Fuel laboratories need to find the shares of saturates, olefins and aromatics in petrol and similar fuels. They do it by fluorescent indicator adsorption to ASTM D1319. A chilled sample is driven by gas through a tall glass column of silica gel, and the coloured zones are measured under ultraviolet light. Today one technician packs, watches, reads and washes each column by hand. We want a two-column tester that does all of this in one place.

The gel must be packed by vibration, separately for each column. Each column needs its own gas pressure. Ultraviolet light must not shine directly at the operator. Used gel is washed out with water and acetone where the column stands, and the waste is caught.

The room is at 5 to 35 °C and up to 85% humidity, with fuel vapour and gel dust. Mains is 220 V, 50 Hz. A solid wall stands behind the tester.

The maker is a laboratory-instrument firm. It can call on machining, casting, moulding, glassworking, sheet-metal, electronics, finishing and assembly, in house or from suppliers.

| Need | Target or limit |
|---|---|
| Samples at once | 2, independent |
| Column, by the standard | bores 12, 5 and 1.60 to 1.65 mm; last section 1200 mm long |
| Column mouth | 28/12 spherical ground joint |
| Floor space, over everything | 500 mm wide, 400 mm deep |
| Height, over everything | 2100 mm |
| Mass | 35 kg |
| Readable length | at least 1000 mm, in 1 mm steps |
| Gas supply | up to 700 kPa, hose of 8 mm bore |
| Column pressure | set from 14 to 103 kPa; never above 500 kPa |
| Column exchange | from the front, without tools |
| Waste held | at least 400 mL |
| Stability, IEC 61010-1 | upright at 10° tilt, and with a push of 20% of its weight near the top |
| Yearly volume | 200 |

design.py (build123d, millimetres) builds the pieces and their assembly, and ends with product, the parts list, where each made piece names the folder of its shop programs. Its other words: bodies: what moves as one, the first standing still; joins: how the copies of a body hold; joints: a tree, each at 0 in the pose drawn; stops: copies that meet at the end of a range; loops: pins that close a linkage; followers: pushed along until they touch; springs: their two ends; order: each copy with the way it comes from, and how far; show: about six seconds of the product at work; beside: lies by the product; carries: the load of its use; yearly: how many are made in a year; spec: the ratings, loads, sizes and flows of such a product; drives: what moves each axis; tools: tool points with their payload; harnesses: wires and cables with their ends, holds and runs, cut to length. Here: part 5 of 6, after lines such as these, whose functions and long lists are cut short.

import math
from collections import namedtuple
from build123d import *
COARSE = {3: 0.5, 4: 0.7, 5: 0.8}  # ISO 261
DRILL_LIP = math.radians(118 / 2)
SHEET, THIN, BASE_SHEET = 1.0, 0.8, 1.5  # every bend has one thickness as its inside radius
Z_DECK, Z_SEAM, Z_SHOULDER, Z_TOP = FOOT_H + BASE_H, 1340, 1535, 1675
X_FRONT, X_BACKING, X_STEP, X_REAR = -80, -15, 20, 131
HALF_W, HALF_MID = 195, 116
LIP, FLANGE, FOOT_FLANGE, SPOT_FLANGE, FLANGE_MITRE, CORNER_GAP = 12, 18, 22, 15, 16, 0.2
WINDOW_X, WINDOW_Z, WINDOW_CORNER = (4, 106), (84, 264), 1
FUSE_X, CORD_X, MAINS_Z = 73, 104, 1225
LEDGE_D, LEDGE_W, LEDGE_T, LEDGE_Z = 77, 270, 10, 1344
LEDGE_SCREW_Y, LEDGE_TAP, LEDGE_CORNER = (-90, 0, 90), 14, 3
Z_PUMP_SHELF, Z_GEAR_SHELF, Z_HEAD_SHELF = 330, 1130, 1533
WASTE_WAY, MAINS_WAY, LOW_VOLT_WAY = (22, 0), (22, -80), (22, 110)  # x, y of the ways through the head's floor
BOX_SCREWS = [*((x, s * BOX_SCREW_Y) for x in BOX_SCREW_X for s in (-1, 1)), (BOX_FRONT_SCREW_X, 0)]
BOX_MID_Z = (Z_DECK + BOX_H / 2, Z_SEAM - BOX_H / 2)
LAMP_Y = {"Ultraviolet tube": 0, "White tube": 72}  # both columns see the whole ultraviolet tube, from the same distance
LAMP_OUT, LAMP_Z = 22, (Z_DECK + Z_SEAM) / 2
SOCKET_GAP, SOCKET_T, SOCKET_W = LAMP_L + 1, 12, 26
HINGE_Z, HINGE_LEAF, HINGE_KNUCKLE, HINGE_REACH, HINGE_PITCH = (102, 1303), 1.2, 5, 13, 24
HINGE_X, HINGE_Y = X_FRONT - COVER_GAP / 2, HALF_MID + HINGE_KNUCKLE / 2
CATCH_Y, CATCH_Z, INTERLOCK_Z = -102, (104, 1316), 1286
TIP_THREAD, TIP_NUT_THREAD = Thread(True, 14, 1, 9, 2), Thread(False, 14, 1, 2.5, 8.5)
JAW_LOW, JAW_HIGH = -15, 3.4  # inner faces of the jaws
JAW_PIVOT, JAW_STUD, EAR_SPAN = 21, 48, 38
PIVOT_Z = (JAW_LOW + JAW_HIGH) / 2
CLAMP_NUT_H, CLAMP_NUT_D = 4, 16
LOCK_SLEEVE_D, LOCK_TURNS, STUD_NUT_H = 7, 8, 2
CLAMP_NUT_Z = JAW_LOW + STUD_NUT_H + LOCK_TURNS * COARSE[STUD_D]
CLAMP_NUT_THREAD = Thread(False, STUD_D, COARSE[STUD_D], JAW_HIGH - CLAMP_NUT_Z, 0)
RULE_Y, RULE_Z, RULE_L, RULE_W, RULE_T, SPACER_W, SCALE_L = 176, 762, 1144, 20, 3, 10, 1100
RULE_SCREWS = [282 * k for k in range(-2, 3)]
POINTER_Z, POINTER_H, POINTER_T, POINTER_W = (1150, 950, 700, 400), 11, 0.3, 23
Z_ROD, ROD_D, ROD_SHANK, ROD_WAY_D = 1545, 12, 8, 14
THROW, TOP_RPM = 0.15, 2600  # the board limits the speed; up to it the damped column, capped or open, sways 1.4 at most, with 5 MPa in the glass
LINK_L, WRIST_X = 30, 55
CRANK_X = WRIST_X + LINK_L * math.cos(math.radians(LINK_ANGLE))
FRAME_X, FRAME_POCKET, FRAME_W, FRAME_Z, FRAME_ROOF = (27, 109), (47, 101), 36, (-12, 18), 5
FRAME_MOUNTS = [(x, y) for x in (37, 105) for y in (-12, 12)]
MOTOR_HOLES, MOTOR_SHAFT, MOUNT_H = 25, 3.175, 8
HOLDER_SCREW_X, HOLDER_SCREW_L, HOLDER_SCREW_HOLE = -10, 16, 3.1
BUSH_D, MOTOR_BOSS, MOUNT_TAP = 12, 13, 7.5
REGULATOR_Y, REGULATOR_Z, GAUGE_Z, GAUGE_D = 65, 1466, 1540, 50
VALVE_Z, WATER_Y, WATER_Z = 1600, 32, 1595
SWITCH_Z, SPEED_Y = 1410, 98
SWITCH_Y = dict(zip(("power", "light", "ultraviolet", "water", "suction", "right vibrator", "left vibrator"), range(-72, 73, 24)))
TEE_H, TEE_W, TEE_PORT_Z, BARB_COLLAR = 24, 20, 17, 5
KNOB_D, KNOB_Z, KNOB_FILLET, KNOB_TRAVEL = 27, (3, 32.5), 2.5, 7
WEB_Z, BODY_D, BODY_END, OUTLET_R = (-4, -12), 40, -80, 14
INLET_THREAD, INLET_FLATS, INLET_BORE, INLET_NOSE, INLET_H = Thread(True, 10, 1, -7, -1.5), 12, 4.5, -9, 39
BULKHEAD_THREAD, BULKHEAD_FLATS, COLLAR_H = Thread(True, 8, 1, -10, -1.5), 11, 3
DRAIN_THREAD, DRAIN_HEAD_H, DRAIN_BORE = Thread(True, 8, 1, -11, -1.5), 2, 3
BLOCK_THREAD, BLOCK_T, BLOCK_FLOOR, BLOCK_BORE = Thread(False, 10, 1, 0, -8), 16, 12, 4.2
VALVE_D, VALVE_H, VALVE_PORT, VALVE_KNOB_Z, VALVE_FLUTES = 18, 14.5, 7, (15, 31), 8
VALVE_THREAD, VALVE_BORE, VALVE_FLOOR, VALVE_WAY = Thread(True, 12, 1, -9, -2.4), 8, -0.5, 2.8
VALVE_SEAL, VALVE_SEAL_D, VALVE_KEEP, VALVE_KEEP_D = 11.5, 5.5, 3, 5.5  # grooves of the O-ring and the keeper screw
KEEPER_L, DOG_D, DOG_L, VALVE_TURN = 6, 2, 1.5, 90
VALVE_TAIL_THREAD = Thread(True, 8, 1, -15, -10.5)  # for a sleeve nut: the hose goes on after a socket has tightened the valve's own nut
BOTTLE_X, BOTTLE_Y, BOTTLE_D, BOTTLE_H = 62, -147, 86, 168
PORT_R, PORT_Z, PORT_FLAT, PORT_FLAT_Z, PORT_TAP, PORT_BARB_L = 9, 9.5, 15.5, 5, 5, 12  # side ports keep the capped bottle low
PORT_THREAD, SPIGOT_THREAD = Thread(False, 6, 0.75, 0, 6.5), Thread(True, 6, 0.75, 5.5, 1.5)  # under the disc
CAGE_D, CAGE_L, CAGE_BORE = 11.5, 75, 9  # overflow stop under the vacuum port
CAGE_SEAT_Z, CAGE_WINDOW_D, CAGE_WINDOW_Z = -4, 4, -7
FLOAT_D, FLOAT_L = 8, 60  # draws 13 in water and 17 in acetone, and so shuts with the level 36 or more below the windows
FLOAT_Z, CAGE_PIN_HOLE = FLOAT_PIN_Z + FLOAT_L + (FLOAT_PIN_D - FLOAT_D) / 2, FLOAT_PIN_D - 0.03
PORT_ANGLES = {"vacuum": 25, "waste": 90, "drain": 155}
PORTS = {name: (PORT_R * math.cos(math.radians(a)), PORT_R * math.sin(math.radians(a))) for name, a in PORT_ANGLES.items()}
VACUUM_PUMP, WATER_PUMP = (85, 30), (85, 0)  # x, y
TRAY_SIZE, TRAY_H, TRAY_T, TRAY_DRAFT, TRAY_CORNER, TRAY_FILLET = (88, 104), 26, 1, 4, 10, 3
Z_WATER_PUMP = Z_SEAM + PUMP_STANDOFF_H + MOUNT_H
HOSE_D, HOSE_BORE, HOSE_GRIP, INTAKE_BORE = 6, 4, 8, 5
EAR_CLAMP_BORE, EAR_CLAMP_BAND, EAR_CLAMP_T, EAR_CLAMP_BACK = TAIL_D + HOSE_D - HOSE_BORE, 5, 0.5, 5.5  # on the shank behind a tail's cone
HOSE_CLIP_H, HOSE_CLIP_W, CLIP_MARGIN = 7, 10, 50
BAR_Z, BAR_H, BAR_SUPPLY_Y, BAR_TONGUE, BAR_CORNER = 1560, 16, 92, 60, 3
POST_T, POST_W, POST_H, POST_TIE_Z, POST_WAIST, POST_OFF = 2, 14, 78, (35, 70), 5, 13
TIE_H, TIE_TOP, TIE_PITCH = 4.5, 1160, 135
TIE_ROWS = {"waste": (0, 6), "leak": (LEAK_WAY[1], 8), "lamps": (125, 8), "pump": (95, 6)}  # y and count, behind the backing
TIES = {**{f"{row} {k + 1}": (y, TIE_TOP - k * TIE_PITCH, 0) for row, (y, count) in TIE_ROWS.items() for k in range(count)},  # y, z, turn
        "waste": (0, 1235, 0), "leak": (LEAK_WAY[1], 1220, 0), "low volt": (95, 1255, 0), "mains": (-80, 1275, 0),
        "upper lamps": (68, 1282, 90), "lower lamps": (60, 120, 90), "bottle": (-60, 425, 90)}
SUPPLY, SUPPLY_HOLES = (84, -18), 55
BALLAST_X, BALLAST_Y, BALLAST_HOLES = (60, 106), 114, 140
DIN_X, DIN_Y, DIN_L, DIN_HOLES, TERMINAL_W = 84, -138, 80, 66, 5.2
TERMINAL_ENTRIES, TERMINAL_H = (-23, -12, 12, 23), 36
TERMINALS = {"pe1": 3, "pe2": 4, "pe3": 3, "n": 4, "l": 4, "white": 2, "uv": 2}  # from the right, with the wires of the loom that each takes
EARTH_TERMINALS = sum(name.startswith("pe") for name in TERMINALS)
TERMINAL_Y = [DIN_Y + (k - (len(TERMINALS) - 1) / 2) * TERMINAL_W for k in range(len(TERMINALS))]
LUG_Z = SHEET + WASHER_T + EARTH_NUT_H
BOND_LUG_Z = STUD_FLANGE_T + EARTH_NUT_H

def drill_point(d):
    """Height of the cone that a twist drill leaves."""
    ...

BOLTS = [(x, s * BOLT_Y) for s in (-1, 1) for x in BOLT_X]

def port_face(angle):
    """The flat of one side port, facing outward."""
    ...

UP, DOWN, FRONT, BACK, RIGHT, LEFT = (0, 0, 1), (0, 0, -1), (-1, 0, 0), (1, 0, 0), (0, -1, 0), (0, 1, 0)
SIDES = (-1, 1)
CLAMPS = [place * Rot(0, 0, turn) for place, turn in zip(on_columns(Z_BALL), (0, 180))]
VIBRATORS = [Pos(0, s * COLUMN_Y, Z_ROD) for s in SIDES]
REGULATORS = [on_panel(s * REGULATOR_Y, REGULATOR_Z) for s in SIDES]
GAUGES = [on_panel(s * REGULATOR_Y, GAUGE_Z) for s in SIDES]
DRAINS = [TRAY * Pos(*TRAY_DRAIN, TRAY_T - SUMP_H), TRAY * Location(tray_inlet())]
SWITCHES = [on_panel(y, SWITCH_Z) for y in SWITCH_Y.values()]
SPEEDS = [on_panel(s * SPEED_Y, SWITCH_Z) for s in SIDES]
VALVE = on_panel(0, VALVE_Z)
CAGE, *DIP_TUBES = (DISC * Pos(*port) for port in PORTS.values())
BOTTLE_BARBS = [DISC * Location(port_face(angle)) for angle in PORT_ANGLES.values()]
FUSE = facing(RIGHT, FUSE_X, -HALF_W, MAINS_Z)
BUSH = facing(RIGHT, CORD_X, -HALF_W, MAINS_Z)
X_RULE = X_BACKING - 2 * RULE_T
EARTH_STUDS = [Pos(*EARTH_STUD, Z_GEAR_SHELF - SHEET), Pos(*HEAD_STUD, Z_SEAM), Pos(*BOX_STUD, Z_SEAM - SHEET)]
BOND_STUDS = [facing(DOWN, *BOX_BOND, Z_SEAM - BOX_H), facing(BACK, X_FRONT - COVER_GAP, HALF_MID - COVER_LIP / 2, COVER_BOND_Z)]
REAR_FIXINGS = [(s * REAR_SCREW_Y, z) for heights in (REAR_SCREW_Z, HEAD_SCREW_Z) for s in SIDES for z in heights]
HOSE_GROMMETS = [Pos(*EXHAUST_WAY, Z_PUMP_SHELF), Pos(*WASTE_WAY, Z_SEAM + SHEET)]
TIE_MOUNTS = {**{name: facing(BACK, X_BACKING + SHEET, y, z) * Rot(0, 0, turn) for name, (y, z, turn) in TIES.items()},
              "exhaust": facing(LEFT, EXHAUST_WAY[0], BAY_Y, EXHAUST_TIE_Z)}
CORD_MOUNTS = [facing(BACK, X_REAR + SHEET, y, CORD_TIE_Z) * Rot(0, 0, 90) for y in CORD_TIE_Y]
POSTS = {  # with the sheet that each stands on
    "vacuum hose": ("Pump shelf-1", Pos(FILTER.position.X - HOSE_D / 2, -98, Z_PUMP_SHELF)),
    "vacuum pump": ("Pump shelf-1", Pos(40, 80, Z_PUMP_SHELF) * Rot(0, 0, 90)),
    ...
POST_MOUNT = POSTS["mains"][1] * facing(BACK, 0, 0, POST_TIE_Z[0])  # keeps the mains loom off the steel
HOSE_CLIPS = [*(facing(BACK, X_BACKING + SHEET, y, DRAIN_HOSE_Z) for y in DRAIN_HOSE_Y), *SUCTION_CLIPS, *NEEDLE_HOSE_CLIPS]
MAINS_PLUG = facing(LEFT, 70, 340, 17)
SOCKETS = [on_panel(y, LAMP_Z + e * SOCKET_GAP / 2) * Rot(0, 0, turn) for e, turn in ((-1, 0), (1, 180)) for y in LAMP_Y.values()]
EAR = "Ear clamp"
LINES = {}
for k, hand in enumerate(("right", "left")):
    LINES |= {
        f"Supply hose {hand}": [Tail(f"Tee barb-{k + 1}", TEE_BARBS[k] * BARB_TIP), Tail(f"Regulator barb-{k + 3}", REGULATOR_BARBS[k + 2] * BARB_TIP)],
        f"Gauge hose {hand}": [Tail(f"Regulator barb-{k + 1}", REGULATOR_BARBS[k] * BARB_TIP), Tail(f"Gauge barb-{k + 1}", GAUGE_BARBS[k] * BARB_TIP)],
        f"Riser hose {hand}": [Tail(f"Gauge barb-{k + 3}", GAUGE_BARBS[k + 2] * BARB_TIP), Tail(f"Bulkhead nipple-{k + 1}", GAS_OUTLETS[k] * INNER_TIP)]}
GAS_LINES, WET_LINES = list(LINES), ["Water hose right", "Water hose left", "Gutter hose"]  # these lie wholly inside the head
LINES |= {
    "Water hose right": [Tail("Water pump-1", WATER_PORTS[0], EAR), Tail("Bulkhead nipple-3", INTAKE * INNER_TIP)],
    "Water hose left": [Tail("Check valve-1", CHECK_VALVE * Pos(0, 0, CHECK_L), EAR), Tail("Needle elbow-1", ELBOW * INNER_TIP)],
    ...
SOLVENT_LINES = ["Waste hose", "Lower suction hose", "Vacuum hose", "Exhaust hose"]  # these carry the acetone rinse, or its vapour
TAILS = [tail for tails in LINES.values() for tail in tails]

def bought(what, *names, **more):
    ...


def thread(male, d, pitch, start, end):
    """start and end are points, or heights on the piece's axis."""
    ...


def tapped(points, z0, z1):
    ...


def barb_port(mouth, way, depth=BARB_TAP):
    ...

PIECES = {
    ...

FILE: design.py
    **bought("moulded mains plug 10 A 250 V, GB 1002", "Mains plug", finish="black plastic", grams=35),
    **bought("strain relief bush for 6.5 mm cord", "Cord bush", finish="black plastic", material="PA6", grams=1),
    **bought("top-hat rail EN 60715 35 x 7.5, 80 long", "Terminal rail", finish="zinc steel", material="galvanised steel DX51D", grams=27),
    **bought("four-wire spring terminal 2.5 mm2, rail clip", "Terminal", finish="grey plastic", material="PA6", grams=10),
    **bought("four-wire spring earth terminal 2.5 mm2, rail clip", "Earth terminal", finish="#7fae2e plastic", material="PA6", grams=13),
    **bought("end stop for 35 mm rail, clip", "Terminal stop", finish="dark grey plastic", material="PA6", grams=4),
}
BLOCK_THREADS = [thread(*BLOCK_THREAD), *(barb_port((0, s * TEE_W / 2, -TEE_PORT_Z), (0, -s, 0)) for s in SIDES)]

THREADS = {
    "Ledge": [thread(False, 4, COARSE[4], (0, y, LEDGE_T / 2), (-LEDGE_TAP, y, LEDGE_T / 2)) for y in LEDGE_SCREW_Y],
    "Vibrator frame": tapped(FRAME_MOUNTS, FRAME_Z[0], FRAME_Z[0] + MOUNT_TAP),
    "Outlet tip": [thread(*TIP_THREAD)],
    "Tip nut": [thread(*TIP_NUT_THREAD)],
    "Clamp nut": [thread(*CLAMP_NUT_THREAD)],
    "Shaker rod": tapped([(HOLDER_SCREW_X, 0)], ROD_SHANK / 2, -ROD_SHANK / 2),
    "Gas inlet": [thread(*INLET_THREAD)],
    "Tee block": BLOCK_THREADS,
    "Gauge block": [*BLOCK_THREADS, barb_port((0, 0, -TEE_H), UP)],
    "Bulkhead nipple": [thread(*BULKHEAD_THREAD)],
    "Drain nipple": [thread(*DRAIN_THREAD)],
    "Valve body": [thread(*VALVE_THREAD), thread(*VALVE_TAIL_THREAD),
                   thread(False, 3, COARSE[3], (0, -VALVE_D / 2, VALVE_KEEP), (0, KEEPER_L - DOG_L - VALVE_D / 2, VALVE_KEEP))],
    "Port disc": [*(thread(*PORT_THREAD[:3], (*port, PORT_THREAD.start), (*port, PORT_THREAD.end)) for port in PORTS.values()),
                  *(barb_port(face.origin, -face.z_dir, PORT_TAP) for face in map(port_face, PORT_ANGLES.values()))],
    "Dip tube": [thread(*SPIGOT_THREAD)],
    "Float cage": [thread(*SPIGOT_THREAD)],
}
for piece, threads in THREADS.items():
    PIECES[piece]["threads"] = threads


def copies(name, first, last=None):
    """copies("Pin", 3) is Pin-1 to Pin-3; copies("Pin", 2, 3) is Pin-2 and Pin-3."""
    return [f"{name}-{k}" for k in (range(first, last + 1) if last else range(1, first + 1))]


def box_fixings(kind, upper):
    return copies(f"Lamp box {kind}", upper * len(BOX_SCREWS) + 1, (upper + 1) * len(BOX_SCREWS))


def numbered(k, *names):
    return [f"{name}-{k}" for name in names]


def both_hands(moves):
    return {f"{hand} {joint}": value for _, hand in HANDS for joint, value in moves.items()}


def point(place, *local):
    return list((place * Pos(*local)).position)


def put(what, way=None, travel=30, **more):
    return {"put": [what] if isinstance(what, str) else what, **({"from": list(way), "travel": travel} if way else {}), **more}


def from_rear(what, lift, aside=0):
    """Comes in through the open rear, past the flanges, and is set down."""
    return put(what, path=[[0, 0, lift], *([[0, aside, 0]] if aside else []), [220, 0, 0]])


def group(name, *steps):
    return {"group": name, "steps": list(steps)}


def posts_on(sheet):
    return [f"Tie post-{k}" for k, (on, _) in enumerate(POSTS.values(), 1) if on == sheet]


def keeper_of(tail):
    return f"{tail.keeper}-{[other for other in TAILS if other.keeper == tail.keeper].index(tail) + 1}"


def keepers(lines):
    """Each is slid onto its hose, and closed once the hose is on"""
    paths = {"Drain nipple-2": [[-20, 0, -1.4], [0, 12, 85], [220, 0, 0]], "Hose reducer-1": [[0, 20, 0], [4, 0, 40], [0, -120, 0]]}
    return [put(keeper_of(tail), path=paths[tail.on]) if tail.on in paths else put(keeper_of(tail), way_of(tail.tip, *UP), 20)
            for line in lines for tail in LINES[line] if tail.keeper]


def way_of(place, *local):
    """A direction of a place, in the product's frame."""
    return [round(v, 6) + 0 for v in (place * Pos(*local)).position - place.position]


RAIL_TERMINALS = copies("Earth terminal", EARTH_TERMINALS) + copies("Terminal", len(TERMINALS) - EARTH_TERMINALS)
HANDS = ((1, "right"), (2, "left"))
RULE_POINTERS = {1: copies("Pointer", 2) + copies("Mirrored pointer", 2), 2: copies("Mirrored pointer", 3, 4) + copies("Pointer", 3, 4)}  # from the top
CHEEK_CLIPS = copies("Hose clip", 6, 7)
JAW_OPEN, COVER_OPEN = 10, 138
FLOAT_RISE = round(CAGE_SEAT_Z + drill_point(CAGE_BORE) - FLOAT_D / 2 / math.sin(DRILL_LIP) - FLOAT_Z, 2)
BODIES = {"cabinet": [],
          "cover": ["Lamp cover-1", *copies("Cover end", 2), *copies("Moving leaf", 2), *copies("Hinge screw", 4), *copies("Cover nut", 4),
                    "Bonding stud-2", *numbered(5, "Earth nut", "Earth washer", "Lug nut")],
          "float": ["Float-1"],
          "plunger": ["Cover switch plunger-1"],
          "valve plug": ["Valve plug-1", "Valve O-ring-1", "Valve knob-1", "Knob set screw-1"]}
JOINTS = [{"name": "lamp cover", "type": "hinge", "on": "cabinet", "moves": "cover", "at": [HINGE_X, HINGE_Y, HINGE_Z[0]], "axis": DOWN,
           "range": [0, COVER_OPEN], "holds_by": "hand"},  # two magnets hold it shut, and it swings freely once off them
          {"name": "cover switch", "type": "slide", "on": "cabinet", "moves": "plunger", "at": [X_FRONT, CATCH_Y, INTERLOCK_Z], "axis": FRONT, "range": [0, 4]},
          {"name": "waste valve", "type": "hinge", "on": "cabinet", "moves": "valve plug", "at": point(VALVE, 0, 0, VALVE_PORT), "axis": FRONT,
           "range": [0, VALVE_TURN], "holds_by": ["Valve O-ring-1", "Valve body-1"]},
          {"name": "overflow stop", "type": "slide", "on": "cabinet", "moves": "float", "at": point(CAGE, 0, 0, FLOAT_Z), "axis": UP,
           "range": [0, FLOAT_RISE], "holds_by": "load"}]  # the float is loose in its cage, and may turn as well
STOPS = [{"joint": "lamp cover", "at": 0, "between": ["Lamp cover-1", "Magnet catch-1"]},
         {"joint": "lamp cover", "at": COVER_OPEN, "between": ["Lamp cover-1", "Left side-1"]},
         {"joint": "overflow stop", "at": 0, "between": ["Float-1", "Float pin-1"]},
         {"joint": "overflow stop", "at": FLOAT_RISE, "between": ["Float-1", "Float cage-1"]},
         *({"joint": "waste valve", "at": at, "between": ["Valve knob-1", "Valve stop pin-1"]} for at in (0, VALVE_TURN))]
LOOPS, SPRINGS = [], []

for k, (name, y) in enumerate(SWITCH_Y.items(), 1):
    BODIES[f"{name} rocker"] = [f"Switch rocker-{k}"]
    JOINTS.append({"name": f"{name} switch", "type": "hinge", "on": "cabinet", "moves": f"{name} rocker", "at": [X_FRONT, y, SWITCH_Z], "axis": LEFT,
                   "range": [0, 30], "holds_by": numbered(k, "Switch rocker", "Switch case")})

for (k, hand), s in zip(HANDS, SIDES):
    vibrator, clamp, regulator = VIBRATORS[k - 1], CLAMPS[k - 1], REGULATORS[k - 1]
    BODIES |= {
        f"{hand} crank": numbered(k, "Motor shaft", "Eccentric", "Eccentric set screw", "Bearing inner ring"),
        f"{hand} link": numbered(k, "Link", "Bearing outer ring"),
        f"{hand} column": numbered(k, "Shaker rod", "Wrist pin", "Wrist clip", "Upper holder", "Holder screw", "Bung", "Charger", "Separator", "Analyser", "Guide sleeve",
                                   "Outlet tip", "Tip nut", "Tip seal", "Gland ring", "Frit", "Ball cap", "Lower jaw", "Socket pad", "Clamp pin", "Clamp clip", "Clamp stud",
                                   "Stud nut"),
        f"{hand} lock nut": numbered(k, "Clamp nut", "Clamp spring"),
        f"{hand} jaw": numbered(k, "Upper jaw", "Jaw pad"),
        f"{hand} knob": [f"Regulator knob-{k}"],
        f"{hand} hand": [f"Gauge hand-{k}"],
        f"{hand} speed knob": numbered(k, "Potentiometer shaft", "Speed knob")}
    JOINTS += [
        {"name": f"{hand} vibrator", "type": "hinge", "on": "cabinet", "moves": f"{hand} crank", "at": point(vibrator, CRANK_X, 0, FRAME_Z[1]), "axis": UP},
        {"name": f"{hand} big end", "type": "hinge", "on": f"{hand} crank", "moves": f"{hand} link", "at": point(vibrator, CRANK_X, THROW, 0), "axis": UP},
        {"name": f"{hand} shake", "type": "slide", "on": "cabinet", "moves": f"{hand} column", "at": point(vibrator, FRAME_X[0] + 10, 0, 0), "axis": BACK,
         "range": [-THROW, THROW]},
        {"name": f"{hand} clamp", "type": "hinge", "on": f"{hand} column", "moves": f"{hand} jaw", "at": point(clamp, 0, -JAW_PIVOT, PIVOT_Z), "axis": [-s, 0, 0],
         "range": [0, JAW_OPEN], "after": {f"{hand} lock": 360 * LOCK_TURNS}},
        {"name": f"{hand} lock", "type": "screw", "on": f"{hand} column", "moves": f"{hand} lock nut", "at": point(clamp, 0, -JAW_STUD, CLAMP_NUT_Z), "axis": DOWN,
         "pitch": CLAMP_NUT_THREAD.pitch, "range": [0, 360 * LOCK_TURNS]},
        {"name": f"{hand} regulator", "type": "screw", "on": "cabinet", "moves": f"{hand} knob", "at": point(regulator, 0, 0, WEB_Z[0]), "axis": BACK,
         "pitch": 1, "range": [0, 360 * KNOB_TRAVEL]},
        {"name": f"{hand} gauge", "type": "hinge", "on": "cabinet", "moves": f"{hand} hand", "at": point(GAUGES[k - 1], 0, 0, -7), "axis": BACK,
         "range": [0, 270], "holds_by": "load"},
        {"name": f"{hand} speed", "type": "hinge", "on": "cabinet", "moves": f"{hand} speed knob", "at": point(SPEEDS[k - 1], 0, 0, 0), "axis": BACK,
         "range": [0, 300], "holds_by": numbered(k, "Potentiometer shaft", "Potentiometer")}]
    STOPS += [*({"joint": f"{hand} regulator", "at": at, "between": numbered(k, "Regulator knob", "Regulator body")} for at in (0, 360 * KNOB_TRAVEL)),
              {"joint": f"{hand} lock", "at": 0, "between": numbered(k, "Clamp nut", "Upper jaw")},
              {"joint": f"{hand} lock", "at": 360 * LOCK_TURNS, "between": numbered(k, "Clamp nut", "Stud nut")}]
    LOOPS.append({"between": [f"{hand} link", f"{hand} column"], "at": point(vibrator, WRIST_X, 0, 0), "axis": UP})
    SPRINGS.append({"copy": f"Clamp spring-{k}", "from": [f"{hand} lock nut", point(clamp, 0, -JAW_STUD, CLAMP_NUT_Z + CLAMP_NUT_H)],
                    "to": [f"{hand} jaw", point(clamp, 0, -JAW_STUD, JAW_HIGH)]})

    reach = RULE_SCREWS[-1] - 2.8
    lower_edges = [RULE_Z + reach, *POINTER_Z[:2], *(z - POINTER_H for z in (*POINTER_Z[2:], RULE_Z - reach))]
    for n, name in enumerate(RULE_POINTERS[k], 1):
        above, here, below = lower_edges[n - 1:n + 2]
        BODIES[f"{hand} pointer {n}"] = [name]
        JOINTS.append({"name": f"{hand} mark {n}", "type": "slide", "on": "cabinet", "moves": f"{hand} pointer {n}", "at": [X_RULE, s * RULE_Y, here + POINTER_H / 2], "axis": UP,
                       "range": [below - here + POINTER_H, above - here - POINTER_H], "holds_by": [name, f"Rule-{k}"]})


def joined(how, host, guests):
    return [[guest, host, how] for guest in guests]


JOINS = [
    # Base: stitch welds. Upright, cover, plates, forks and tie posts: spot welds. Head, gutter, and the corners of base and lamp boxes: TIG seams, dressed flush. Studs: capacitor discharge.
    *joined("weld", "Base-1", copies("Base channel", 2) + copies("Nut plate", 4)),
    *joined("weld", "Right side-1", numbered(1, "Right rail", "Pump shelf", "Gear shelf", "Bay liner") + copies("Foot plate", 2)),
    *joined("weld", "Left side-1", numbered(1, "Left rail", "Pump shelf", "Gear shelf") + copies("Foot plate", 3, 4)),
    *joined("weld", "Pump shelf-1", ["Bay liner-1"]),
    *joined("weld", "Lamp cover-1", [*copies("Cover end", 2), "Bonding stud-2"]),
    ["Bonding stud-1", "Upper lamp box-1", "weld"],
    *([f"Tie post-{k}", sheet, "weld"] for k, (sheet, _) in enumerate(POSTS.values(), 1)),
    *joined("weld", "Control panel-1", ["Head floor-1", "Head roof-1", "Hose bar-1", "Gutter end-1", *copies("Shoulder", 2)]),
    *joined("weld", "Gutter-1", copies("Gutter end", 2)),
    ["Gutter spout-1", "Gutter-1", "solder"],  # silver brazed with a torch
    *joined("weld", "Right head side-1", numbered(1, "Head floor", "Head roof", "Head shelf", "Shoulder")),
    *joined("weld", "Left head side-1", [*numbered(1, "Head floor", "Head roof", "Head shelf"), "Shoulder-2"]),
    # Nuts, earth studs and standoffs are clinched: the sheet flows into their grooves as they are pressed in
    *([*numbered(k, "Base nut", "Nut plate"), "press"] for k in range(1, len(BOLTS) + 1)),
    *joined("press", "Right side-1", copies("Rear nut", 5) + copies("Head nut", 2)),
    *joined("press", "Left side-1", copies("Rear nut", 6, 10) + copies("Head nut", 3, 4)),
    *joined("press", "Right head side-1", copies("Rear nut", 11, 13)),
    *joined("press", "Left head side-1", copies("Rear nut", 14, 16)),
    *joined("press", "Right rail-1", copies("Rail nut", 6)),
    *joined("press", "Left rail-1", copies("Rail nut", 7, 12)),
    *joined("press", "Gear shelf-1", [*copies("Gear nut", 6), "Earth stud-1"]),
    *joined("press", "Head floor-1", [*copies("Standoff", 4), *copies("Pump standoff", 4), "Earth stud-2"]),
    *joined("press", "Lower lamp box-1", box_fixings("nut", 0) + copies("Hinge nut", 2)),
    *joined("press", "Upper lamp box-1", [*box_fixings("nut", 1), *copies("Hinge nut", 3, 4), "Earth stud-3"]),
    ["Valve stop pin-1", "Valve body-1", "press"],
    ["Valve stub-1", "Valve body-1", "solder"],  # silver brazed with a torch
    ["Float pin-1", "Float cage-1", "press"],
    *joined("snap", "Lower lamp box-1", [*copies("Lamp socket", 2), "Magnet catch-1"]),
    *joined("snap", "Upper lamp box-1", [*copies("Lamp socket", 3, 4), "Magnet catch-2", "Cover switch-1"]),
    *joined("snap", "Control panel-1", copies("Switch case", 7)),
    *joined("snap", "Right side-1", ["Cord bush-1"]),
    *joined("snap", "Terminal rail-1", RAIL_TERMINALS + copies("Terminal stop", 2)),
    *joined("glue", "Right side-1", numbered(1, "Rating label", "Bottle label", "Plug clip")),
    *joined("glue", "Backing-1", copies("Tie mount", len(TIES)) + copies("Needle clip", 2) + copies("Hose clip", 4) + copies("Intake clip", 2) + copies("Column buffer", 2)),
    *joined("glue", "Control panel-1", [*CHEEK_CLIPS, "Head tie mount-6"]),
    ["Hose clip-5", "Shoulder-1", "glue"], [f"Tie mount-{len(TIE_MOUNTS)}", "Bay liner-1", "glue"],
    *joined("clamp", "Intake hose-1", copies("Intake clip", 2)),
    *joined("clamp", "Upper suction hose-1", copies("Hose clip", 4, 5)),
    ["Post mount-1", f"Tie post-{list(POSTS).index('mains') + 1}", "glue"],
    *joined("glue", "Head shelf-1", copies("Head tie mount", 3)),
    *joined("glue", "Head floor-1", copies("Head tie mount", 4, 5)),
    *joined("glue", "Rear panel-1", copies("Cord mount", len(CORD_MOUNTS))),
    *joined("press", "Filter hose-1", ["Vacuum pump-1", "Guard filter-1"]),
    *joined("press", "Check valve hose-1", ["Water pump-1", "Check valve-1"]),
    *joined("crimp", "Check valve hose-1", copies("Coupling clamp", 2)),
    ["Needle clip-3", "Shoulder-2", "glue"],
    *joined("clamp", "Wash needle-1", copies("Needle clip", 3)),
    ["Plug clip-1", "Hose plug-1", "clamp"],
    *joined("press", "Wash cuff-1", ["Hose plug-1", "Hose reducer-1"]),
    *([keeper_of(tail), tail.on, "crimp"] for tail in TAILS if tail.keeper == EAR),  # the band grips the tail through the hose's wall
    ["Needle hub-1", "Wash needle-1", "glue"],  # epoxy, on the roughened tube
    ["Bottle-1", "Bay liner-1", "rests"],
    # Each loop's other end is pushed over its ball cap's olive, and flexes as the column shakes
    ["Right hose loop-1", "Bulkhead nipple-1", "press"],
    ["Left hose loop-1", "Bulkhead nipple-2", "press"],
]
for k in (1, 2):
    JOINS += [[*numbered(k, a, b), how] for a, b, how in (
        ("Separator", "Charger", "weld"), ("Analyser", "Separator", "weld"), ("Bung", "Charger", "press"),
        ("Bung", "Upper holder", "press"),  # wedged into the taper by hand, and lifted out with the column
        ("Guide sleeve", "Analyser", "press"), ("Tip seal", "Analyser", "press"), ("Socket pad", "Lower jaw", "glue"), ("Jaw pad", "Upper jaw", "glue"),
        ("Damper fork", "Shoulder", "weld"), ("Rod bush", "Vibrator frame", "press"), ("Bearing outer ring", "Link", "press"),
        ("Bearing inner ring", "Eccentric", "press"), ("Speed knob", "Potentiometer shaft", "press"), ("Gauge dial", "Gauge case", "glue"),
        ("Gauge window", "Gauge case", "crimp"))]
    JOINS += joined("press", f"Base channel-{k}", copies("Foot nut", 2 * k - 1, 2 * k))
    JOINS += joined("glue", f"Damper fork-{k}", copies("Damper pad", 2 * k - 1, 2 * k))


def gas_steps(k):
    return [group(f"regulator {k}", put(numbered(k, "Regulator body", "Regulator knob")), put([f"Regulator barb-{k}", f"Regulator barb-{k + 2}"], BACK)),
            group(f"gauge block {k}", put(f"Gauge block-{k}"), put(f"Port washer-{k}", FRONT), put(f"Gauge barb-{k}", BACK), put(f"Gauge barb-{k + 2}", UP),
                  put(f"Safety valve-{k}", DOWN))]


def vibrator_steps(k):
    one = lambda name: f"{name}-{k}"
    return [group(f"crank {k}", put(one("Link")), put(numbered(k, "Bearing outer ring", "Bearing inner ring"), DOWN), put(one("Eccentric"), UP)),
            group(f"rod {k}", put(one("Shaker rod")), put(one("Rod grommet"), BACK, 45)),
            group(f"vibrator {k}", put(one("Vibrator frame")), put(one("Rod bush"), FRONT), put(numbered(k, "Motor case", "Motor shaft"), UP),
                  put(copies("Motor screw", 2 * k - 1, 2 * k), DOWN, 40), put(f"@crank {k}", DOWN), put(one("Eccentric set screw"), RIGHT),
                  put(f"@rod {k}", FRONT, 40), put(one("Wrist pin"), UP), put(one("Wrist clip"), LEFT))]


def column_steps(k, out):
    """out is the way the clamp's handles point."""
    one, pin_head = lambda name: f"{name}-{k}", (out[1], 0, 0)
    return [group(f"column {k}", put(one("Charger")), put(one("Separator"), DOWN), put(one("Analyser"), DOWN),
                  put(one("Bung"), DOWN, 1450), put(one("Guide sleeve"), DOWN, 50)),
            put(f"@column {k}", path=[[0, 0, 15], [-120, 0, 0]]),
            group(f"tip {k}", put(one("Outlet tip")), put(one("Frit"), UP), put(one("Tip seal"), UP), put(one("Gland ring"), UP), put(one("Tip nut"), UP)),
            put(f"@tip {k}", DOWN, 20), put(one("Ball cap"), UP),  # the tip's nut is tightened once it is on the glass
            group(f"upper jaw {k}", put(one("Upper jaw")), put(one("Jaw pad"), DOWN)),
            group(f"clamp {k}", put(one("Lower jaw")), put(one("Clamp stud"), DOWN), put(one("Stud nut"), UP), put(one("Socket pad"), UP), put(one("Clamp nut"), UP),
                  put(one("Clamp spring"), UP), put(f"@upper jaw {k}", UP), put(one("Clamp pin"), pin_head, 45), put(one("Clamp clip"), out, 10)),
            put(f"@clamp {k}", out, 40)]


# Each welded group is powder coated, with its threads and studs masked, before anything is screwed, stuck or snapped to it
ORDER = [
    *(group(f"channel {k}", put(f"Base channel-{k}"), put(copies("Foot nut", 2 * k - 1, 2 * k), UP, 40)) for k in (1, 2)),
    group("lower lamp box", put("Lower lamp box-1"), put(copies("Hinge nut", 2), RIGHT, 10),
          put(box_fixings("nut", 0), UP, 10), put("Magnet catch-1", FRONT)),
    *(group(f"nut plate {k}", put(f"Nut plate-{k}"), put(f"Base nut-{k}", DOWN)) for k in range(1, len(BOLTS) + 1)),
    group("base", put("Base-1"), *(put(f"@nut plate {k}", DOWN, 40) for k in range(1, len(BOLTS) + 1)),
          put("@channel 1", DOWN, 40), put("@channel 2", DOWN, 40), put(copies("Foot", 4), DOWN),
          put("@lower lamp box", UP), put(box_fixings("washer", 0), DOWN, 70), put(box_fixings("screw", 0), DOWN, 70),
          put(copies("Bulkhead nipple", 4, 5), DOWN, 70), put(copies("Bulkhead nut", 5, 6), UP)),
    put("@base"),

    group("right rail", put("Right rail-1"), put(copies("Rail nut", 6), BACK)),
    group("left rail", put("Left rail-1"), put(copies("Rail nut", 7, 12), BACK)),
    group("left side", put("Left side-1"), put(copies("Rear nut", 6, 10), FRONT, 10), put(copies("Head nut", 3, 4), DOWN, 10),
          put("@left rail", RIGHT), put(copies("Foot plate", 3, 4), UP)),
    group("pump shelf", put("Pump shelf-1"), put(posts_on("Pump shelf-1"), UP)),
    group("gear shelf", put("Gear shelf-1"), put(posts_on("Gear shelf-1"), UP), put([*copies("Gear nut", 6), "Earth stud-1"], DOWN)),
    group("backing", put("Backing-1"), put(copies("Lower holder", 2) + copies("Needle clip", 2) + copies("Grommet", 2, 3) + copies("Intake clip", 2) + ["Hose clip-4"], FRONT),
          put(copies("Column buffer", 2), FRONT), put(copies("Lower holder screw", 4) + copies("Tie mount", len(TIES)) + copies("Hose clip", 3), BACK)),
    *(group(f"rule {k}", put(f"Rule-{k}"), *(put(name, UP, 1000) for name in RULE_POINTERS[k][::-1])) for k in (1, 2)),
    group("vacuum pump", put("Vacuum pump-1"), put("Filter hose-1", RIGHT), put("Guard filter-1", RIGHT), put(copies("Rubber mount", 4), DOWN)),
    group("terminals", put("Terminal rail-1"), *(put(name, LEFT, DIN_L) for name in ["Terminal stop-1", *RAIL_TERMINALS, "Terminal stop-2"])),
    group("upright", put("Right side-1"), put(copies("Rear nut", 5), FRONT, 10), put(copies("Head nut", 2), DOWN, 10), put("@right rail", LEFT), put(copies("Foot plate", 2), UP),
          put("@pump shelf", LEFT), put("@gear shelf", LEFT), put("Bay liner-1", DOWN), put("@left side", LEFT),
          put(["Grommet-1", "Hose grommet-1"], UP), put(f"Tie mount-{len(TIE_MOUNTS)}", LEFT), put("@vacuum pump", BACK, 100), put(copies("Mount screw", 4), DOWN),
          from_rear(copies("Ballast", 2), 5, -20), from_rear(copies("Gear screw", 4), 50, -20), from_rear("@terminals", 5, 10), from_rear(copies("Gear screw", 5, 6), 50),
          from_rear("Power supply-1", 5), put(copies("Supply screw", 2), DOWN),
          put("Earth washer-1", UP), put("Earth nut-1", UP), put(["Fuse holder-1", "Cord bush-1"], RIGHT, 45), put("Fuse holder nut-1", LEFT, 45),
          put("Plug clip-1", LEFT), put("@backing", FRONT, 100), put(copies("Panel washer", 2), FRONT), put(copies("Backing screw", 2), FRONT),
          put(copies("Rule spacer", 2), FRONT), put("@rule 1", FRONT), put("@rule 2", FRONT), put(copies("Rule screw", 6) + copies("Rule end screw", 4), FRONT)),
    put("@upright", UP, 80), *(from_rear(copies(name, k, k + 1), 40, aside) for name in ("Base washer", "Base screw") for k, aside in ((1, 20), (3, -20))),

    *(step for k in (1, 2) for step in gas_steps(k) + vibrator_steps(k)),
    group("plug", put("Valve plug-1"), put("Valve O-ring-1", FRONT)),
    group("valve", put("Valve body-1"), put("Valve stub-1", UP), put("Valve stop pin-1", FRONT), put("@plug", FRONT), put("Keeper screw-1", DOWN),
          put("Valve knob-1", FRONT), put("Knob set screw-1", DOWN)),
    group("tee", put("Tee block-1"), put("Port washer-3", UP), put("Tee barb-1", RIGHT), put("Tee barb-2", LEFT)),
    group("water pump", put("Water pump-1"), put("Check valve hose-1", UP), put("Coupling clamp-1", UP), put("Coupling clamp-2", UP), put("Check valve-1", UP)),
    group("tray", put("Drip tray-1"), *(put(name, way_of(place, *way)) for k, place in enumerate(DRAINS, 1)
                                        for name, way in ((f"Drain seal-{k}", UP), (f"Drain nipple-{k}", UP), (f"Bulkhead nut-{k + 6}", DOWN)))),
    group("gutter", put("Gutter-1"), put("Gutter end-1", FRONT), put("Gutter end-2", BACK), put("Gutter spout-1", DOWN)),
    *(group(f"shoulder {k}", put(f"Shoulder-{k}"), put(f"Damper fork-{k}", FRONT)) for k in (1, 2)),
    group("upper lamp box", put("Upper lamp box-1"), put("Bonding stud-1", DOWN),
          put(copies("Hinge nut", 3, 4), RIGHT, 10), put(box_fixings("nut", 1), DOWN, 10), put("Earth nut-4", DOWN),
          put("Earth stud-3", DOWN, 20), put("Earth washer-3", UP), put("Earth nut-3", UP), put("Magnet catch-2", FRONT)),
    group("right head side", put("Right head side-1"), put(copies("Rear nut", 11, 13), FRONT, 10)),
    group("left head side", put("Left head side-1"), put(copies("Rear nut", 14, 16), FRONT, 10)),
    group("head shelf", put("Head shelf-1"), put(posts_on("Head shelf-1"), UP)),
    group("control panel", put("Control panel-1"), put("@gutter", BACK, 110), put("Hose bar-1", BACK)),
    group("head", put("Head floor-1"), put(posts_on("Head floor-1"), UP), put([*copies("Standoff", 4), *copies("Pump standoff", 4), "Earth stud-2"], DOWN),
          put("@control panel", FRONT, 110), put("@shoulder 1", FRONT, 110), put("@shoulder 2", FRONT, 110),
          put("@right head side", RIGHT), put("@head shelf", LEFT, 400), put("@left head side", LEFT), put("Head roof-1", UP),
          put([*copies("Grommet", 4, 5), "Hose grommet-2"], UP), put([*copies("Damper pad", 4), "Needle clip-3", "Hose clip-5"], FRONT),
          put([*CHEEK_CLIPS, "Head tie mount-6"], LEFT, 20), put("Post mount-1", path=[[-10, 0, 0], [0, 20, 0], [150, 0, 0]]),
          put("@upper lamp box", DOWN), *(from_rear(box_fixings(kind, 1), POST_H + 15) for kind in ("washer", "screw")), put("Lug nut-3", UP),
          put("Ledge-1", FRONT), put(copies("Ledge screw", 3), path=[[15, 0, 0], [0, 0, 90], [220, 0, 0]]),
          from_rear(copies("Head tie mount", 5), 40), put("Earth washer-2", UP), put("Earth nut-2", UP),
          *(put(numbered(k, "Switch case", "Switch rocker"), FRONT, 40) for k in range(1, 8)),
          *(put(numbered(k, "Potentiometer", "Potentiometer shaft"), path=[[30, 0, 0], [0, 0, 30], [200, 0, 0]]) for k in (1, 2)),
          put(copies("Potentiometer nut", 2), FRONT), put(copies("Speed knob", 2), FRONT),
          put("@valve", FRONT, 40), put("Valve washer-1", BACK), put("Valve nut-1", BACK, 220),
          put(["Bulkhead nipple-3", "Needle elbow-1"], FRONT), put(copies("Bulkhead nut", 3, 4), BACK),
          put(copies("Bulkhead nipple", 2), UP), put(copies("Bulkhead nut", 2), DOWN),
          *(step for k, s in enumerate(SIDES, 1) for step in (
              put(numbered(k, "Gauge case", "Gauge dial", "Gauge hand", "Gauge window"), FRONT, 45),
              put(f"Gauge bracket-{k}", path=[[40, 0, 0], [0, s * 8, 0], [0, 0, -66], [200, 0, 0]]), put(f"Gauge nut-{k}", BACK, 20),
              put(f"@gauge block {k}", path=[[20, 0, 0], [0, 0, -66], [200, 0, 0]]), put(f"@regulator {k}", BACK, 250), put(f"Panel nut-{k}", FRONT, 40))),
          put("@tee", DOWN), put("Gas inlet-1", UP), *keepers(GAS_LINES),
          put("Speed board-1", UP), put(copies("Board screw", 4), UP), from_rear("@tray", LIP + 30),
          from_rear(copies("Boss seal", 4), TRAY_H), from_rear(copies("Rubber mount", 5, 8), TRAY_H),
          from_rear("@water pump", TRAY_H), from_rear(copies("Pump screw", 4), 45), *keepers(WET_LINES),
          put("@vibrator 1", BACK, 160), put("@vibrator 2", BACK, 160), put(copies("Frame screw", 8), DOWN),  # each rod's grommet is worked into its wall
          put(copies("Upper holder", 2), FRONT), put(copies("Holder screw", 2), UP)),
    put("@head", UP, 90), from_rear(copies("Head screw", 2), 60, 20), from_rear(copies("Head screw", 3, 4), 60, -20),

    group("float", put("Float cage-1"), put("Float-1", DOWN, CAGE_L), put("Float pin-1", BACK)),
    group("cap", put("Port disc-1"), put("Bottle cap-1", UP, 50), *(put(f"Bottle barb-{k}", way_of(place, *UP), 20) for k, place in enumerate(BOTTLE_BARBS, 1)),
          put(copies("Dip tube", 2), DOWN), put("@float", DOWN)),
    group("bottle", put("Bottle-1"), put("Bottle gasket-1", UP), put("@cap", UP, CAGE_L + 10)),
    put("Hose plug-1", RIGHT), put("Wash cuff-1", LEFT), put("Hose reducer-1", LEFT),
    # The capped bottle goes in and out through its window, tilted neck first over the sill.
    put("@bottle", turn={"at": [BOTTLE_X, -186, WINDOW_Z[0]], "axis": BACK, "angle": 30}, path=[[0, -8, 28], [0, -150, 0]]), from_rear(copies("Lug nut", 2), 60),
    put(copies("Lamp socket", 4), FRONT), put(["Cover switch-1", "Cover switch plunger-1"], FRONT, 40),
    *(put(f"{name}-1", FRONT, turn={"at": [X_FRONT - LAMP_OUT, y, LAMP_Z], "axis": UP, "angle": 90}) for name, y in LAMP_Y.items()),
    group("cover", put("Lamp cover-1"), put("Cover end-1", DOWN), put("Cover end-2", UP), put("Bonding stud-2", BACK), put("Earth nut-5", BACK),
          *(put(numbered(k, "Moving leaf", "Fixed leaf"), LEFT) for k in (1, 2)), put(copies("Hinge screw", 4), LEFT), put(copies("Cover nut", 4), RIGHT)),
    put("@cover", FRONT, 100), put(copies("Hinge screw", 5, 8), LEFT),
    *(put(f"{name}-{k}", path=[off, [0, aside, 0], [-150, 0, 0]]) for k, off, aside in ((4, [0, 0, -15], 65), (5, [15, 0, 0], 45)) for name in ("Earth washer", "Lug nut")),
    group("needle", put("Wash needle-1"), put("Needle hub-1", UP)), put("@needle", FRONT, 20),
    *keepers(line for line in LINES if line not in GAS_LINES + WET_LINES),
    put(["Intake hose-1", "Upper suction hose-1"], FRONT, 20),
    *column_steps(1, RIGHT), *column_steps(2, LEFT),
    put(["Right hose loop-1", "Left hose loop-1"], UP),
    put(["Rear panel-1", "Head rear panel-1"], BACK), put(copies("Panel washer", 3, 4), BACK), put(copies("Rear screw", len(REAR_FIXINGS)), BACK),
    put(["Rating label-1", "Bottle label-1"], RIGHT), put(copies("Cord mount", len(CORD_MOUNTS)), BACK),
    put("Mains plug-1", UP),  # it comes moulded on the cord
]


def end(on, by, at, out, **more):
    return {"on": on, "by": by, "at": list(at), "out": list(out), **more}


def on_mount(copy, place, radius, **more):
    """A cable tie round a bundle of that radius, on a stuck mount."""
    return {"tie": copy, "at": point(place, 0, 0, TIE_H + radius), "along": way_of(place, *LEFT), **more}


def tie(name, radius):
    return on_mount(f"Tie mount-{list(TIE_MOUNTS).index(name) + 1}", TIE_MOUNTS[name], radius)


def tie_row(row, radius):
    """The holds of a row of mounts, and the run down along them."""
    holds = {f"t{k}": tie(f"{row} {k}", radius) for k in range(1, TIE_ROWS[row][1] + 1)}
    return holds, [stop for hold in holds for stop in (TIE_PITCH + 0.5, hold)][1:]


def on_post(name, waist, radius, along=UP):
    return {"tie": f"Tie post-{list(POSTS).index(name) + 1}", "at": point(POSTS[name][1], radius, 0, POST_TIE_Z[waist]), "along": along}


def on_bar(y, behind=False, drop=0):
    return {"tie": "Hose bar-1", "at": [X_STEP + HOSE_R if behind else X_STEP - BASE_SHEET - HOSE_R, y, BAR_Z - drop], "along": UP}


def in_grommet(k):
    return {"by": f"Hose grommet-{k}", "at": point(HOSE_GROMMETS[k - 1], 0, 0, -SHEET / 2), "along": UP}


def in_clips(first, last):
    return {f"c{k - first + 1}": {"by": f"Hose clip-{k}", "at": point(HOSE_CLIPS[k - 1], 0, 0, HOSE_CLIP_H), "along": UP} for k in range(first, last + 1)}


def hose(name, via, after="@bottle", **holds):
    """Pushed over both tails; its free length starts at the nut or clamp."""
    back = {"Sleeve nut": 0, EAR: EAR_CLAMP_BACK, None: HOSE_GRIP}
    ends = [end(tail.on, "fitting", point(tail.tip, 0, 0, -back[tail.keeper]), way_of(tail.tip, *UP), **({"drawn": keeper_of(tail)} if tail.keeper else {}))
            for tail in LINES[name]]
    return {"name": name, "after": after, "ends": dict(zip("ab", ends)), "holds": holds, "runs": [["a", *via, "b"]],
            "cables": [{"kind": "white PE-lined EVA hose 6x4" if name in SOLVENT_LINES else "white PU hose 6x4", "d": HOSE_D, "from": "a", "to": "b"}]}


HOSE_R, LAMP_LOOM_R, PAIR_R = HOSE_D / 2, 3.3, 1.6
WASTE_TIES, WASTE_DROP = tie_row("waste", HOSE_R)
LEAK_TIES, LEAK_DROP = tie_row("leak", HOSE_R)
LAMP_TIES, LAMP_DROP = tie_row("lamps", LAMP_LOOM_R)
PUMP_TIES, PUMP_DROP = tie_row("pump", PAIR_R)

# Gas, 700 kPa at most: inlet with its choke, tee, regulator, gauge and safety valve, roof nipple, loop, column.
# Water: cup, intake hose, right nipple, pump, check valve, elbow, needle. The hub hangs by its short hose while the needle is fed in, and reaches either column's mouth.
# Slurry and the acetone rinse: upper suction hose and waste valve, or with tip and frit off, wash cuff and lower suction hose, to the bottle.
# Air: float, filter, vacuum pump, nipple under the base, hose to the extraction duct. A leak: gutter, drip tray, second nipple under the base.
# The bottle's hoses are looped in its bay, and follow it out of the window.
HOSES = [
    hose("Waste hose", [91.5, [-15, 0, 1597], "bar", 150, "post", 73, "floor", 112, "upper", 75.5, *WASTE_DROP, 98, "bottle",
                        390, [20, -120, 420], [56, -148, 380], [63, -147, Z_PUMP_SHELF], [48, -155, 300], [20, -140, 288], [16, -108, 272], [40, -90, 254]],
         bar=on_bar(0), post=on_post("waste", 1, HOSE_R), floor=in_grommet(2), upper=tie("waste", HOSE_R), bottle=tie("bottle", HOSE_R), **WASTE_TIES),
    hose("Vacuum hose", [275, [112, -134, 252], [122, -156, 266], [104, -176, 282], [78, -163, 302], [70, -147, Z_PUMP_SHELF], [72, -133, 385], "post", 46.5],
         post=on_post("vacuum hose", 1, HOSE_R, LEFT)),
    hose("Exhaust hose", [87, "shelf", 127, "liner", 122], shelf=in_grommet(1), liner=tie("exhaust", HOSE_R)),
    hose("Lower suction hose", [84, "c1", 190, [-7, -106, 155], [-7, -131, 127], [-7, -156, 155], "c2",  # reaches either column
                                250, [-8, -156, 285], [-8, -123, 315], [-7, -90, 285], "c3", 165, [-5, -90, 125], [4, -110, 93]], **in_clips(1, 3)),
    hose("Needle hose", [170, [-89, 100, 1601], [-82, 120, 1602], [-55, 124, 1600], [-32, 123, 1580], "c1", 135, [-50, 124, 1502], "c2",
                         180, [-73, 132, 1600], [-70, 131, 1660], [-45, 130, 1679]], after="Needle hub-1", **in_clips(6, 7)),
    hose("Water hose right", [106, "tongue", 60.2, "bar", 94, [-15, -WATER_Y, 1592]], "Pump screw-1", tongue=on_bar(-WATER_Y, drop=BAR_TONGUE), bar=on_bar(-WATER_Y)),
    hose("Water hose left", [120, "bar", 106, [-10, WATER_Y, 1596]], "Pump screw-1", bar=on_bar(WATER_Y, behind=True)),
    hose("Gutter hose", [238, [-32, 14, 1470], [-18, 24, 1395], [-8, 26, 1362]], "Pump screw-1"),
    hose("Leak hose", [145, "upper", 60.2, *LEAK_DROP, 140], upper=tie("leak", HOSE_R), **LEAK_TIES),
]
for (k, hand), s in zip(HANDS, SIDES):
    y = s * REGULATOR_Y
    HOSES += [  # laid on the bench, the gas hoses before pump, board and vibrators go in
        hose(f"Supply hose {hand}", [135, [42, s * 70, 1640], "bar", 137, [42, s * 92, 1500], [50, s * 76, 1470]], "Gas inlet-1", bar=on_bar(s * BAR_SUPPLY_Y, behind=True)),
        hose(f"Gauge hose {hand}", [120.5, [54, y, 1510], [25, y, GAUGE_Z]], "Gas inlet-1"),
        hose(f"Riser hose {hand}", [82.5], "Gas inlet-1"),
    ]


def terminal(k, used):
    """The first wire entries of the k-th rail terminal."""
    y, z = TERMINAL_Y[k - 1], Z_GEAR_SHELF + TERMINAL_H
    pins = {str(n): [DIN_X + x, y, z] for n, x in enumerate(TERMINAL_ENTRIES[:used], 1)}
    return end(RAIL_TERMINALS[k - 1], "spring", [DIN_X + sum(TERMINAL_ENTRIES[:used]) / used, y, z], UP, pins=pins)


def lug(k, **more):
    return end(f"Earth stud-{k}", "ring M4", point(EARTH_STUDS[k - 1], 0, 0, LUG_Z), LEFT, row=UP, **more)


def rocker(name):
    k = list(SWITCH_Y).index(name) + 1
    return end(f"Switch case-{k}", "spade 6.3", point(SWITCHES[k - 1], 0, 0, -27), BACK, row=UP, pitch=11)


def breakout(at, along):
    return {"at": at, "along": along}

# Supplies: 220 V 50 Hz, 0.6 A, by the cord through a T3.15 A fuse and the power switch; 24 V, 2.2 A, from the power supply.
# Each 40 W tube has its ballast and its rocker; the ultraviolet one is also cut by the cover's switch (harnesses Mains and Lamps).
# Upright, head and upper lamp box each have an earth stud, and a lead across its hinge earths the cover.
# Toothed washers bond the base, the lower lamp box, the backing and both rear panels.
# The speed board feeds both vibrator motors (24 V pulsed to 66% at most, 0.35 A each), the water pump (0.35 A) and the vacuum pump (0.45 A).
LIVE, NEUTRAL, EARTH = "0.75 mm2 brown", "0.75 mm2 blue", "0.75 mm2 green-yellow"
MAINS = {
    "name": "Mains", "after": "@bottle",
    "ends": {
        "plug": end("Mains plug-1", "mould", point(MAINS_PLUG, 0, 0, 0), RIGHT, after="Mains plug-1"),
        "jacket": {"by": "strip", "at": [CORD_X, 30 - HALF_W, MAINS_Z], "along": LEFT},
        "fuse": end("Fuse holder-1", "spade 4.8", point(FUSE, 0, 0, -36), LEFT, row=UP, pitch=7),
        **{name: terminal(k, used) for k, (name, used) in enumerate(TERMINALS.items(), 1)},
        "earth": end(RAIL_TERMINALS[0], "spring", [DIN_X + TERMINAL_ENTRIES[-1], TERMINAL_Y[0], Z_GEAR_SHELF + TERMINAL_H], UP),
        "stud": lug(1), "head stud": lug(2), "box stud": lug(3, after=box_fixings("screw", 1)[0]),
        "supply": end("Power supply-1", "ferrule", [SUPPLY[0] - 9.5, SUPPLY[1] - 43, Z_GEAR_SHELF + 16], UP, row=BACK, pitch=9.5),
        **{f"ballast{k}": end(f"Ballast-{k}", "spring", [x, BALLAST_Y - 57, Z_GEAR_SHELF + 12], UP, row=BACK, pitch=5) for k, x in enumerate(BALLAST_X, 1)},
        "power": rocker("power"), "light": rocker("light"), "ultraviolet": rocker("ultraviolet"),
        "cover": end("Cover switch-1", "spade 4.8", [X_FRONT + 32, CATCH_Y, INTERLOCK_Z], BACK, row=UP, pitch=8)},
    "holds": {
        **{f"rear{k}": on_mount(f"Cord mount-{k}", place, 3.3, after="Cord mount-1") for k, place in enumerate(CORD_MOUNTS, 1)},
        "bush": {"by": "Cord bush-1", "at": point(BUSH, 0, 0, 0), "along": LEFT},
        "a": breakout([84, -110, 1222], LEFT), "b": breakout([60, -60, 1232], LEFT), "c": breakout([70, 40, 1205], LEFT),
        "g": tie("mains", 4.5), "d": on_mount("Post mount-1", POST_MOUNT, 4), "e": breakout([-8, -48, 1400], FRONT)},
    "runs": [
        ["plug", 1273, [75, 270, 50], [90, 245, 250], [125, 220, 700], [139, 205, 1130], "rear3", 140.5, "rear2", 140.5, "rear1",
         147, [146, -170, 1210], [147, -204, 1216], [127, -225, 1222], "bush", 30, "jacket"],
        ["jacket", 149, [112, -138, 1235], [119, -113, 1220], [117, -130, 1200], [108, -152, 1188], "earth"],  # the slackest core, which lets go last
        ["jacket", 65, "a"], ["a", 41, "fuse"], *(["a", length, name] for name, length in zip(TERMINALS, (77, 73, 70, 67, 65, 65, 63))),
        {"via": ["a", 60, "b", 110, "c"], "cover": "ties"}, ["b", 145, [25, -100, 1160], "stud"], ["b", 90, "supply"], ["c", 70, "ballast1"], ["c", 80, "ballast2"],
        {"via": ["b", 100, [20, -62, 1236], "g", 112, [*MAINS_WAY, Z_SEAM], "d", 66, "e"], "cover": "ties"},
        ["g", 255, [6, -55, 1312], [10, -20, 1308], [X_BACKING, -4, BOX_MID_Z[1]], [-32, -25, 1300], [-24, -80, 1288], "cover"],
        ["d", 80, "head stud"], ["d", 112, [-8, -62, 1362], [-33, -66, 1349], "box stud"],
        *(["e", length, name] for name, length in (("power", 48), ("light", 38), ("ultraviolet", 48)))],
    "cables": [{"kind": "3x0.75 mains cord", "d": 6.5, "from": "plug", "to": "jacket",
                "cores": [["L", "1", "1", "brown", 0.6], ["N", "2", "2", "blue", 0.6], ["PE", "3", "3", "green-yellow", 0]]}],
    "wires": [
        ["L", "jacket.1", "fuse.1", LIVE, 0.6], ["N", "jacket.2", "n.4", NEUTRAL, 0.6], ["PE", "jacket.3", "earth.1", EARTH],
        ["L fused", "fuse.2", "power.1", LIVE, 0.6], ["L on", "power.2", "l.1", LIVE, 0.6],
        ["L on", "l.2", "supply.1", LIVE, 0.2], ["L on", "l.3", "light.1", LIVE, 0.2], ["L on", "l.4", "ultraviolet.1", LIVE, 0.2],
        ["L white", "light.2", "white.1", LIVE, 0.2], ["L white", "white.2", "ballast2.1", LIVE, 0.2],
        ["L cover", "ultraviolet.2", "cover.1", LIVE, 0.2], ["L UV", "cover.2", "uv.1", LIVE, 0.2], ["L UV", "uv.2", "ballast1.1", LIVE, 0.2],
        *(["N", f"n.{k}", f"{unit}.2", NEUTRAL, 0.2] for k, unit in enumerate(("supply", "ballast1", "ballast2"), 1)),
        *(["PE", f"pe2.{k}", f"{unit}.3", EARTH] for k, unit in enumerate(("supply", "ballast1", "ballast2"), 1)),
        ["PE", "pe1.1", "stud.1", EARTH], ["PE", "pe1.2", "pe3.3", EARTH], ["PE", "pe1.3", "pe2.4", EARTH],
        ["PE", "pe3.1", "head stud.1", EARTH], ["PE", "pe3.2", "box stud.1", EARTH]],
}
COVER_EARTH = {
    "name": "Cover earth", "after": "Hinge screw-8",
    "ends": {name: end(f"Bonding stud-{k}", "ring M4", point(place, 0, 0, BOND_LUG_Z), out, row=way_of(place, *UP))
             for k, (name, out, place) in enumerate(zip(("box", "cover"), (FRONT, UP), BOND_STUDS), 1)},
    "runs": [["box", 112, [-66, 80, 1235], "cover"]],
    "wires": [["PE", "box.1", "cover.1", "1.5 mm2 green-yellow flex"]],
}
LAMPS = {
    "name": "Lamps", "after": "@bottle",
    "ends": {**{f"ballast{k}": end(f"Ballast-{k}", "spring", [x, BALLAST_Y + 57, Z_GEAR_SHELF + 12], UP, row=BACK, pitch=5) for k, x in enumerate(BALLAST_X, 1)},
             **{f"socket{k}": end(f"Lamp socket-{k}", "spring", point(place, 0, -SOCKET_T / 2, -12), BACK, row=LEFT, pitch=10) for k, place in enumerate(SOCKETS, 1)}},
    "holds": {"a": breakout([55, 150, 1195], FRONT), "top": breakout([-34, 2, BOX_MID_Z[1]], FRONT), "foot": breakout([-34, 0, BOX_MID_Z[0]], FRONT),
              "upper": tie("upper lamps", LAMP_LOOM_R), "lower": tie("lower lamps", LAMP_LOOM_R), **LAMP_TIES},
    "runs": [["ballast1", 60, "a"], ["ballast2", 85, "a"],
             {"via": ["a", 148, [22, 128, 1238], [10, 98, 1275], "upper", 110, [4, 22, 1301], [X_BACKING, 3, BOX_MID_Z[1]], "top"], "cover": "sleeve"},
             {"via": ["a", 85, *LAMP_DROP, 130, "lower", 102, [4, 20, 106], [X_BACKING, 0, BOX_MID_Z[0]], "foot"], "cover": "sleeve"},
             *([node, length, f"socket{k + 2 * e}"] for e, node in enumerate(("foot", "top")) for k, length in ((1, 85), (2, 120)))],
    "wires": [[f"{tube} {2 * e + pin}", f"ballast{k}.{2 * e + pin}", f"socket{k + 2 * e}.{pin}", f"0.5 mm2 {colour} 600 V", 0.35]
              for k, tube, colour in ((1, "UV", "violet"), (2, "White", "white")) for e in (0, 1) for pin in (1, 2)],
}
PLUGS = {"J1": "supply", "J2": "switches", "J3": "right speed", "J4": "left speed", "J5": "right motor", "J6": "left motor", "J7": "water pump", "J8": "vacuum pump"}
SWITCHED = (("right vibrator", "VIB_R"), ("left vibrator", "VIB_L"), ("water", "WATER"), ("suction", "VACUUM"))
LOW_VOLTAGE = {
    "name": "24 V", "after": "@bottle",
    "ends": {**{ref: {"board": "Speed board-1", "ref": ref, "keyed": f"sleeve marked {use}"} for ref, use in PLUGS.items()},
             **{name: rocker(name) for name, _ in SWITCHED},
             **{f"speed{k}": end(f"Potentiometer-{k}", "lead", point(place, 0, 17, -3.75), UP, row=LEFT, pitch=5) for k, place in enumerate(SPEEDS, 1)},
             **{f"motor{k}": end(f"Motor case-{k}", "solder", point(place, CRANK_X, 0, FRAME_Z[1] + 57), UP, row=LEFT, pitch=27) for k, place in enumerate(VIBRATORS, 1)},
             "supply": end("Power supply-1", "ferrule", [SUPPLY[0] + 14.25, SUPPLY[1] - 43, Z_GEAR_SHELF + 16], UP, row=BACK, pitch=9.5),
             "water pump": end("Water pump-1", "solder", [WATER_PUMP[0] + 28, WATER_PUMP[1], Z_WATER_PUMP + 43], UP, row=LEFT, pitch=8),
             "vacuum pump": end("Vacuum pump-1", "solder", [VACUUM_PUMP[0], VACUUM_PUMP[1] + 50, Z_PUMP_SHELF + MOUNT_H + 51], UP, row=BACK, pitch=8)},
